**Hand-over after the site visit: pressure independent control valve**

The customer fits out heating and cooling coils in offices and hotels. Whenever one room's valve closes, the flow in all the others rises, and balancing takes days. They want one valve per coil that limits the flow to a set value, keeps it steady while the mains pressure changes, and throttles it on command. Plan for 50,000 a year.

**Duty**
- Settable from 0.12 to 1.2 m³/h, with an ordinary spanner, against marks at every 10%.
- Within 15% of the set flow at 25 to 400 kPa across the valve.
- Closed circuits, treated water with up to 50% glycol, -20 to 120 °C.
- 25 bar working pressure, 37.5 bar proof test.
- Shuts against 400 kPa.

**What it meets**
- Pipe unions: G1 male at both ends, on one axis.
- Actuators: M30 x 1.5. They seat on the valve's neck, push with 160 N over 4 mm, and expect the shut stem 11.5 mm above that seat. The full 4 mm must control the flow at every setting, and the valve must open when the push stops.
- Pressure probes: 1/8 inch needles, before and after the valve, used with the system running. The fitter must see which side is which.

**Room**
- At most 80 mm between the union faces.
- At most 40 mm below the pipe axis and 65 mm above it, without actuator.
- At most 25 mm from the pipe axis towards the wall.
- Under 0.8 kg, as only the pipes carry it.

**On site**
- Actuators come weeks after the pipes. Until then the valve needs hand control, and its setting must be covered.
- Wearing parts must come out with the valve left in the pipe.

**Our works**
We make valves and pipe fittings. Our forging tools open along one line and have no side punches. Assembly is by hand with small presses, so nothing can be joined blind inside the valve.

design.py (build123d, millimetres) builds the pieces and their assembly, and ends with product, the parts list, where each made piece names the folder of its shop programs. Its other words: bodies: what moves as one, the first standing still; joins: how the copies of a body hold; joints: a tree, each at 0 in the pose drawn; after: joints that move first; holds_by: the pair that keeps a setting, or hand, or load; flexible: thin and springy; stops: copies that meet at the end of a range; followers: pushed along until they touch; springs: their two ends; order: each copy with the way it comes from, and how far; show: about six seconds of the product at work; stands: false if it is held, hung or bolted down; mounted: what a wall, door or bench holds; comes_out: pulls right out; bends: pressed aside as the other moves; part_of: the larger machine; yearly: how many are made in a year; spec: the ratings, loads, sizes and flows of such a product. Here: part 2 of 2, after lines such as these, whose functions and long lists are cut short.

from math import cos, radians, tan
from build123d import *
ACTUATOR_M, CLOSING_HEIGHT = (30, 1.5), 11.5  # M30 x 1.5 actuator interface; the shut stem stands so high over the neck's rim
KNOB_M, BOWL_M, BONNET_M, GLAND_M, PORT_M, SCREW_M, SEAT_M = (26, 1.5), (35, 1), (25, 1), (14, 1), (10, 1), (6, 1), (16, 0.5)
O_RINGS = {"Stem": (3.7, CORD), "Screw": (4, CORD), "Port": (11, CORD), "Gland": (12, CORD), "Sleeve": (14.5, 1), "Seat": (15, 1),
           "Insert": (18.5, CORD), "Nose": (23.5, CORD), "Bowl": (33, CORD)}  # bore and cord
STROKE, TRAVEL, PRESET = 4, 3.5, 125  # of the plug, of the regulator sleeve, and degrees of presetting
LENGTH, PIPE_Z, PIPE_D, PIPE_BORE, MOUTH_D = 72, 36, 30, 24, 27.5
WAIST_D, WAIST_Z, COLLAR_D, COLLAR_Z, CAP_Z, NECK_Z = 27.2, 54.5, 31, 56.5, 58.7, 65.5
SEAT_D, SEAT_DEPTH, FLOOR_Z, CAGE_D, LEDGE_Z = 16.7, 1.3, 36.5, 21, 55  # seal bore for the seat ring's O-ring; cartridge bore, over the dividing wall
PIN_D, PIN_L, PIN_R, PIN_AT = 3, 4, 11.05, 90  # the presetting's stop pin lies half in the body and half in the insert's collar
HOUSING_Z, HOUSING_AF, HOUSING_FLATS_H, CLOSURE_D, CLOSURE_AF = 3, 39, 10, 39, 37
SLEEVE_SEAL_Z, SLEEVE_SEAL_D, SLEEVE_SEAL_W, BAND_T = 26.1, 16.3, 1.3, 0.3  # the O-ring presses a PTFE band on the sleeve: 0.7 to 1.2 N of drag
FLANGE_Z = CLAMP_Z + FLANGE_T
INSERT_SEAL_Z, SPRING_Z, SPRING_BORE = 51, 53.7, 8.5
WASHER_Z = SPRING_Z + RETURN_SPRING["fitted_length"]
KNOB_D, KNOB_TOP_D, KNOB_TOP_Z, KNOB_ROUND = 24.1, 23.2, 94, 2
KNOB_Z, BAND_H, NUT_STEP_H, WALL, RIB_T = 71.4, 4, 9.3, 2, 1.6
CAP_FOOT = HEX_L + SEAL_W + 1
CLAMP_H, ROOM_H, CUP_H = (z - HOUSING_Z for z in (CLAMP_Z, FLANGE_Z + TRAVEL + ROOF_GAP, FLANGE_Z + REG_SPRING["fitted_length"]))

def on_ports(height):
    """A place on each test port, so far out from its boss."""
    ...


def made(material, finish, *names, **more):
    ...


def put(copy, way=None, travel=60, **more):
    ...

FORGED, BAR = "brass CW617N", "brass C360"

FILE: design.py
ABOVE, BELOW, FRONT, BACK = [0, 0, 1], [0, 0, -1], [0, -1, 0], [0, 1, 0]
SHUT, CAP_OFF, PORT_CAP_OFF = -360 * STROKE / KNOB_M[1], 360 * 25.5 / ACTUATOR_M[1], 360 * 7 / PORT_M[1]

product = {
    "name": "Pressure independent control valve DN20",
    "yearly": 50000,
    "pieces": {
        **made(FORGED, "brass", "Body", "Regulator housing", "Bottom closure"),
        **made(BAR, "brass", "Presetting insert", "Seat ring", "Plug carrier", "Seal retainer", "Gland", "Bonnet", "Diaphragm plate", "Clamp ring",
               "Centre screw", "Test port", "Core retainer", "Port cap"),
        **made("stainless steel 303", "stainless steel", "Stem"),
        **made("stainless steel 304", "stainless steel", "Regulator sleeve", set=True),
        **made("stainless steel 304", "stainless steel", "Return spring", "Regulator spring"),
        **made("rubber EPDM", "black rubber", "Plug disc", "Diaphragm", "Port core", "Cap washer"),
        **made("PA6-GF30", "white plastic", "Scale ring"),
        **made("PA6-GF30", "#3fae55 plastic", "Cap nut", "Knob"),
        **made("TPE", "#d23c50 plastic", "Red tether", folder="tether"),  # both of a vulcanised grade that bears 120 C
        **made("TPE", "#2b9a3a plastic", "Green tether", folder="tether"),
        **{f"{name} O-ring": {"bought": f"ORING {bore}x{cord}", "material": "rubber EPDM"} for name, (bore, cord) in O_RINGS.items()},
        "Sleeve seal band": {"bought": "PTFE cap seal for a 14 mm rod and a 1 mm O-ring", "finish": "white plastic", "material": "PTFE", "flexible": True},
        "Spring washer": {"bought": "ISO7089 M4", "material": "stainless steel 304"},
        "Stem clip": {"bought": "DIN6799 3.2", "material": "stainless spring steel 301"},
        "Stop pin": {"bought": f"ISO2338 {PIN_D}x{PIN_L}", "material": "stainless steel 304"},
    },
    "bodies": {
        "body": ["Body-1"],
        "insert": ["Presetting insert-1", "Insert O-ring-1", "Stem O-ring-1", "Stem O-ring-2", "Seal retainer-1", "Seal retainer-2", "Gland-1", "Gland O-ring-1", "Scale ring-1"],
        "plug": ["Stem-1", "Plug carrier-1", "Plug disc-1", "Spring washer-1", "Stem clip-1"],
        "sleeve": ["Regulator sleeve-1", "Diaphragm plate-1"],
        "nut": ["Cap nut-1"],
        "knob": ["Knob-1"],
        "red cap": ["Port cap-1", "Cap washer-1"],
        "green cap": ["Port cap-2", "Cap washer-2"],
    },
    "joins": [
        ["Regulator sleeve-1", "Diaphragm plate-1", "stake"],
        ["Plug carrier-1", "Stem-1", "press"], ["Plug disc-1", "Stem-1", "snap"], ["Plug disc-1", "Plug carrier-1", "snap"], ["Stem clip-1", "Stem-1", "snap"],
        ["Seal retainer-1", "Presetting insert-1", "press"], ["Seal retainer-2", "Gland-1", "press"], ["Scale ring-1", "Presetting insert-1", "snap"],
        *[[copy, f"Test port-{n}", "press"] for n in (1, 2) for copy in (f"Core retainer-{n}", f"Port core-{n}", f"Port core-{n + 2}")],
    ],
    "joints": [
        {"name": "cap", "type": "screw", "on": "body", "moves": "nut", "at": [0, 0, CAP_Z], "axis": ABOVE, "pitch": ACTUATOR_M[1], "range": [0, CAP_OFF], "comes_out": True},
        {"name": "knob", "type": "screw", "on": "nut", "moves": "knob", "at": [0, 0, KNOB_Z], "axis": ABOVE, "pitch": KNOB_M[1], "range": [SHUT, 0]},
        {"name": "preset", "type": "hinge", "on": "body", "moves": "insert", "at": [0, 0, LEDGE_Z], "axis": ABOVE, "range": [-PRESET, 0],
         "after": {"cap": CAP_OFF}, "holds_by": ["Insert O-ring-1", "Body-1"]},
        {"name": "lift", "type": "slide", "on": "insert", "moves": "plug", "at": [0, 0, SPRING_Z], "axis": ABOVE, "range": [-STROKE, 0]},
        {"name": "regulator", "type": "slide", "on": "body", "moves": "sleeve", "at": [0, 0, SLEEVE_SEAL_Z], "axis": ABOVE, "range": [0, TRAVEL], "holds_by": "load"},
        *[{"name": name, "type": "screw", "on": "body", "moves": name, "at": list(place.position), "axis": FRONT, "pitch": PORT_M[1], "range": [0, PORT_CAP_OFF], "comes_out": True}
          for name, place in zip(("red cap", "green cap"), on_ports(CAP_FOOT))],
    ],
    "stops": [
        {"joint": "cap", "at": 0, "between": ["Cap nut-1", "Body-1"]},
        {"joint": "knob", "at": 0, "between": ["Knob-1", "Cap nut-1"]},
        {"joint": "preset", "at": 0, "between": ["Presetting insert-1", "Stop pin-1"]},
        {"joint": "preset", "at": -PRESET, "between": ["Presetting insert-1", "Stop pin-1"]},
        {"joint": "lift", "at": 0, "between": ["Plug carrier-1", "Presetting insert-1"]},
        {"joint": "lift", "at": -STROKE, "between": ["Plug carrier-1", "Seat ring-1"]},
        {"joint": "regulator", "at": 0, "between": ["Diaphragm plate-1", "Bottom closure-1"]},
        {"joint": "regulator", "at": TRAVEL, "between": ["Regulator sleeve-1", "Seat ring-1"]},
        {"joint": "red cap", "at": 0, "between": ["Port cap-1", "Test port-1"]},
        {"joint": "green cap", "at": 0, "between": ["Port cap-2", "Test port-2"]},
    ],
    "followers": [{"joint": "lift", "between": ["Stem-1", "Knob-1"], "toward": 1}],
    "springs": [
        {"copy": "Return spring-1", "from": ["insert", [0, 0, SPRING_Z]], "to": ["plug", [0, 0, WASHER_Z]]},
        {"copy": "Regulator spring-1", "from": ["sleeve", [0, 0, FLANGE_Z]], "to": ["body", [0, 0, HOUSING_Z + CUP_H]]},
    ],
    "bends": [["Diaphragm-1", "Regulator sleeve-1"], ["Diaphragm-1", "Diaphragm plate-1"],
              ["Red tether-1", "Port cap-1"], ["Green tether-1", "Port cap-2"]],  # a tether's front eye leaves with its cap as the strap unfolds
    "order": [
        put("Body-1"),
        {"group": "seat", "steps": [put("Seat ring-1"), put("Seat O-ring-1", BELOW)]},
        put("@seat", ABOVE),
        {"group": "stem", "steps": [put("Stem-1"), put("Stem clip-1", [-1, 0, 0])]},
        {"group": "gland", "steps": [put("Gland-1"), put("Stem O-ring-2", BELOW), put("Seal retainer-2", BELOW), put("Gland O-ring-1", BELOW)]},
        {"group": "cartridge", "steps": [put("Presetting insert-1"), put("Insert O-ring-1", BELOW), put("Stem O-ring-1", BELOW), put("Seal retainer-1", BELOW),
                                         put("Return spring-1", ABOVE), put("Spring washer-1", ABOVE), put("@stem", ABOVE), put("Plug carrier-1", BELOW), put("Plug disc-1", BELOW), put("@gland", ABOVE)]},
        put("@cartridge", ABOVE), put("Stop pin-1", ABOVE), put("Bonnet-1", ABOVE), put("Scale ring-1", ABOVE),
        {"group": "sleeve", "steps": [put("Regulator sleeve-1"), put("Diaphragm-1", BELOW), put("Diaphragm plate-1", BELOW)]},
        {"group": "closure", "steps": [put("Bottom closure-1"), put("Bowl O-ring-2", ABOVE)]},
        {"group": "screw", "steps": [put("Centre screw-1"), put("Screw O-ring-1", ABOVE)]},
        {"group": "regulator", "steps": [put("Regulator housing-1"), put("Sleeve O-ring-1", ABOVE), put("Sleeve seal band-1", ABOVE), put("Bowl O-ring-1", ABOVE), put("Nose O-ring-1", ABOVE),
                                         put("Regulator spring-1", BELOW), put("@sleeve", BELOW), put("Clamp ring-1", BELOW), put("@closure", BELOW), put("@screw", BELOW)]},
        put("@regulator", BELOW),
        *[step for n, colour in ((1, "Red"), (2, "Green")) for step in (
            {"group": f"port {n}", "steps": [put(f"Test port-{n}"), put(f"Port O-ring-{n}", BACK), put(f"Port core-{n + 2}", BACK), put(f"Port core-{n}", BACK), put(f"Core retainer-{n}", BACK)]},
            put(f"@port {n}", FRONT))],
        *[step for n, colour in ((1, "Red"), (2, "Green")) for step in (
            {"group": f"port cap {n}", "steps": [put(f"Port cap-{n}"), put(f"Cap washer-{n}", BACK)]},
            put(f"{colour} tether-1", FRONT), put(f"@port cap {n}", FRONT))],
        {"group": "cap", "steps": [put("Cap nut-1"), put("Knob-1", BELOW)]},
        put("@cap", ABOVE),
    ],
    "show": [
        {"move": {"knob": SHUT, "regulator": TRAVEL}, "seconds": 1.5},
        {"move": {"knob": 0, "regulator": 0}, "seconds": 1},
        {"move": {"cap": CAP_OFF}, "seconds": 1.2},
        {"move": {"preset": -PRESET}, "seconds": 1},
        {"move": {"preset": 0}, "seconds": 0.6},
        {"move": {"cap": 0}, "seconds": 1.2},
    ],
    "stands": False, "mounted": ["Body-1"], "part_of": "heating or cooling circuit",
    "spec": {
        "size": [LENGTH, None, KNOB_TOP_Z],
        "mates": [*[["Body-1", "G1 male", [way * LENGTH / 2, 0, PIPE_Z], [way, 0, 0]] for way in (-1, 1)], ["Body-1", "M30x1.5"], ["Test port-1", "G1/4 male"]],
        "work": [{"drive": "knob", "by": "hand", "out": "lift", "travel": STROKE, "newtons": 120}],  # to seal against 400 kPa at 25 bar
        "loads": [{"in": "Body-1", "bar": 25}, {"in": "Regulator housing-1", "bar": 25}, {"in": "Bottom closure-1", "bar": 25}],
        "flows": [{"of": "water", "bar": 25, "in": [4 - LENGTH / 2, 0, PIPE_Z], "out": [LENGTH / 2 - 4, 0, PIPE_Z], "open": {"knob": 0}, "shut": {"knob": SHUT}}],
    },
}
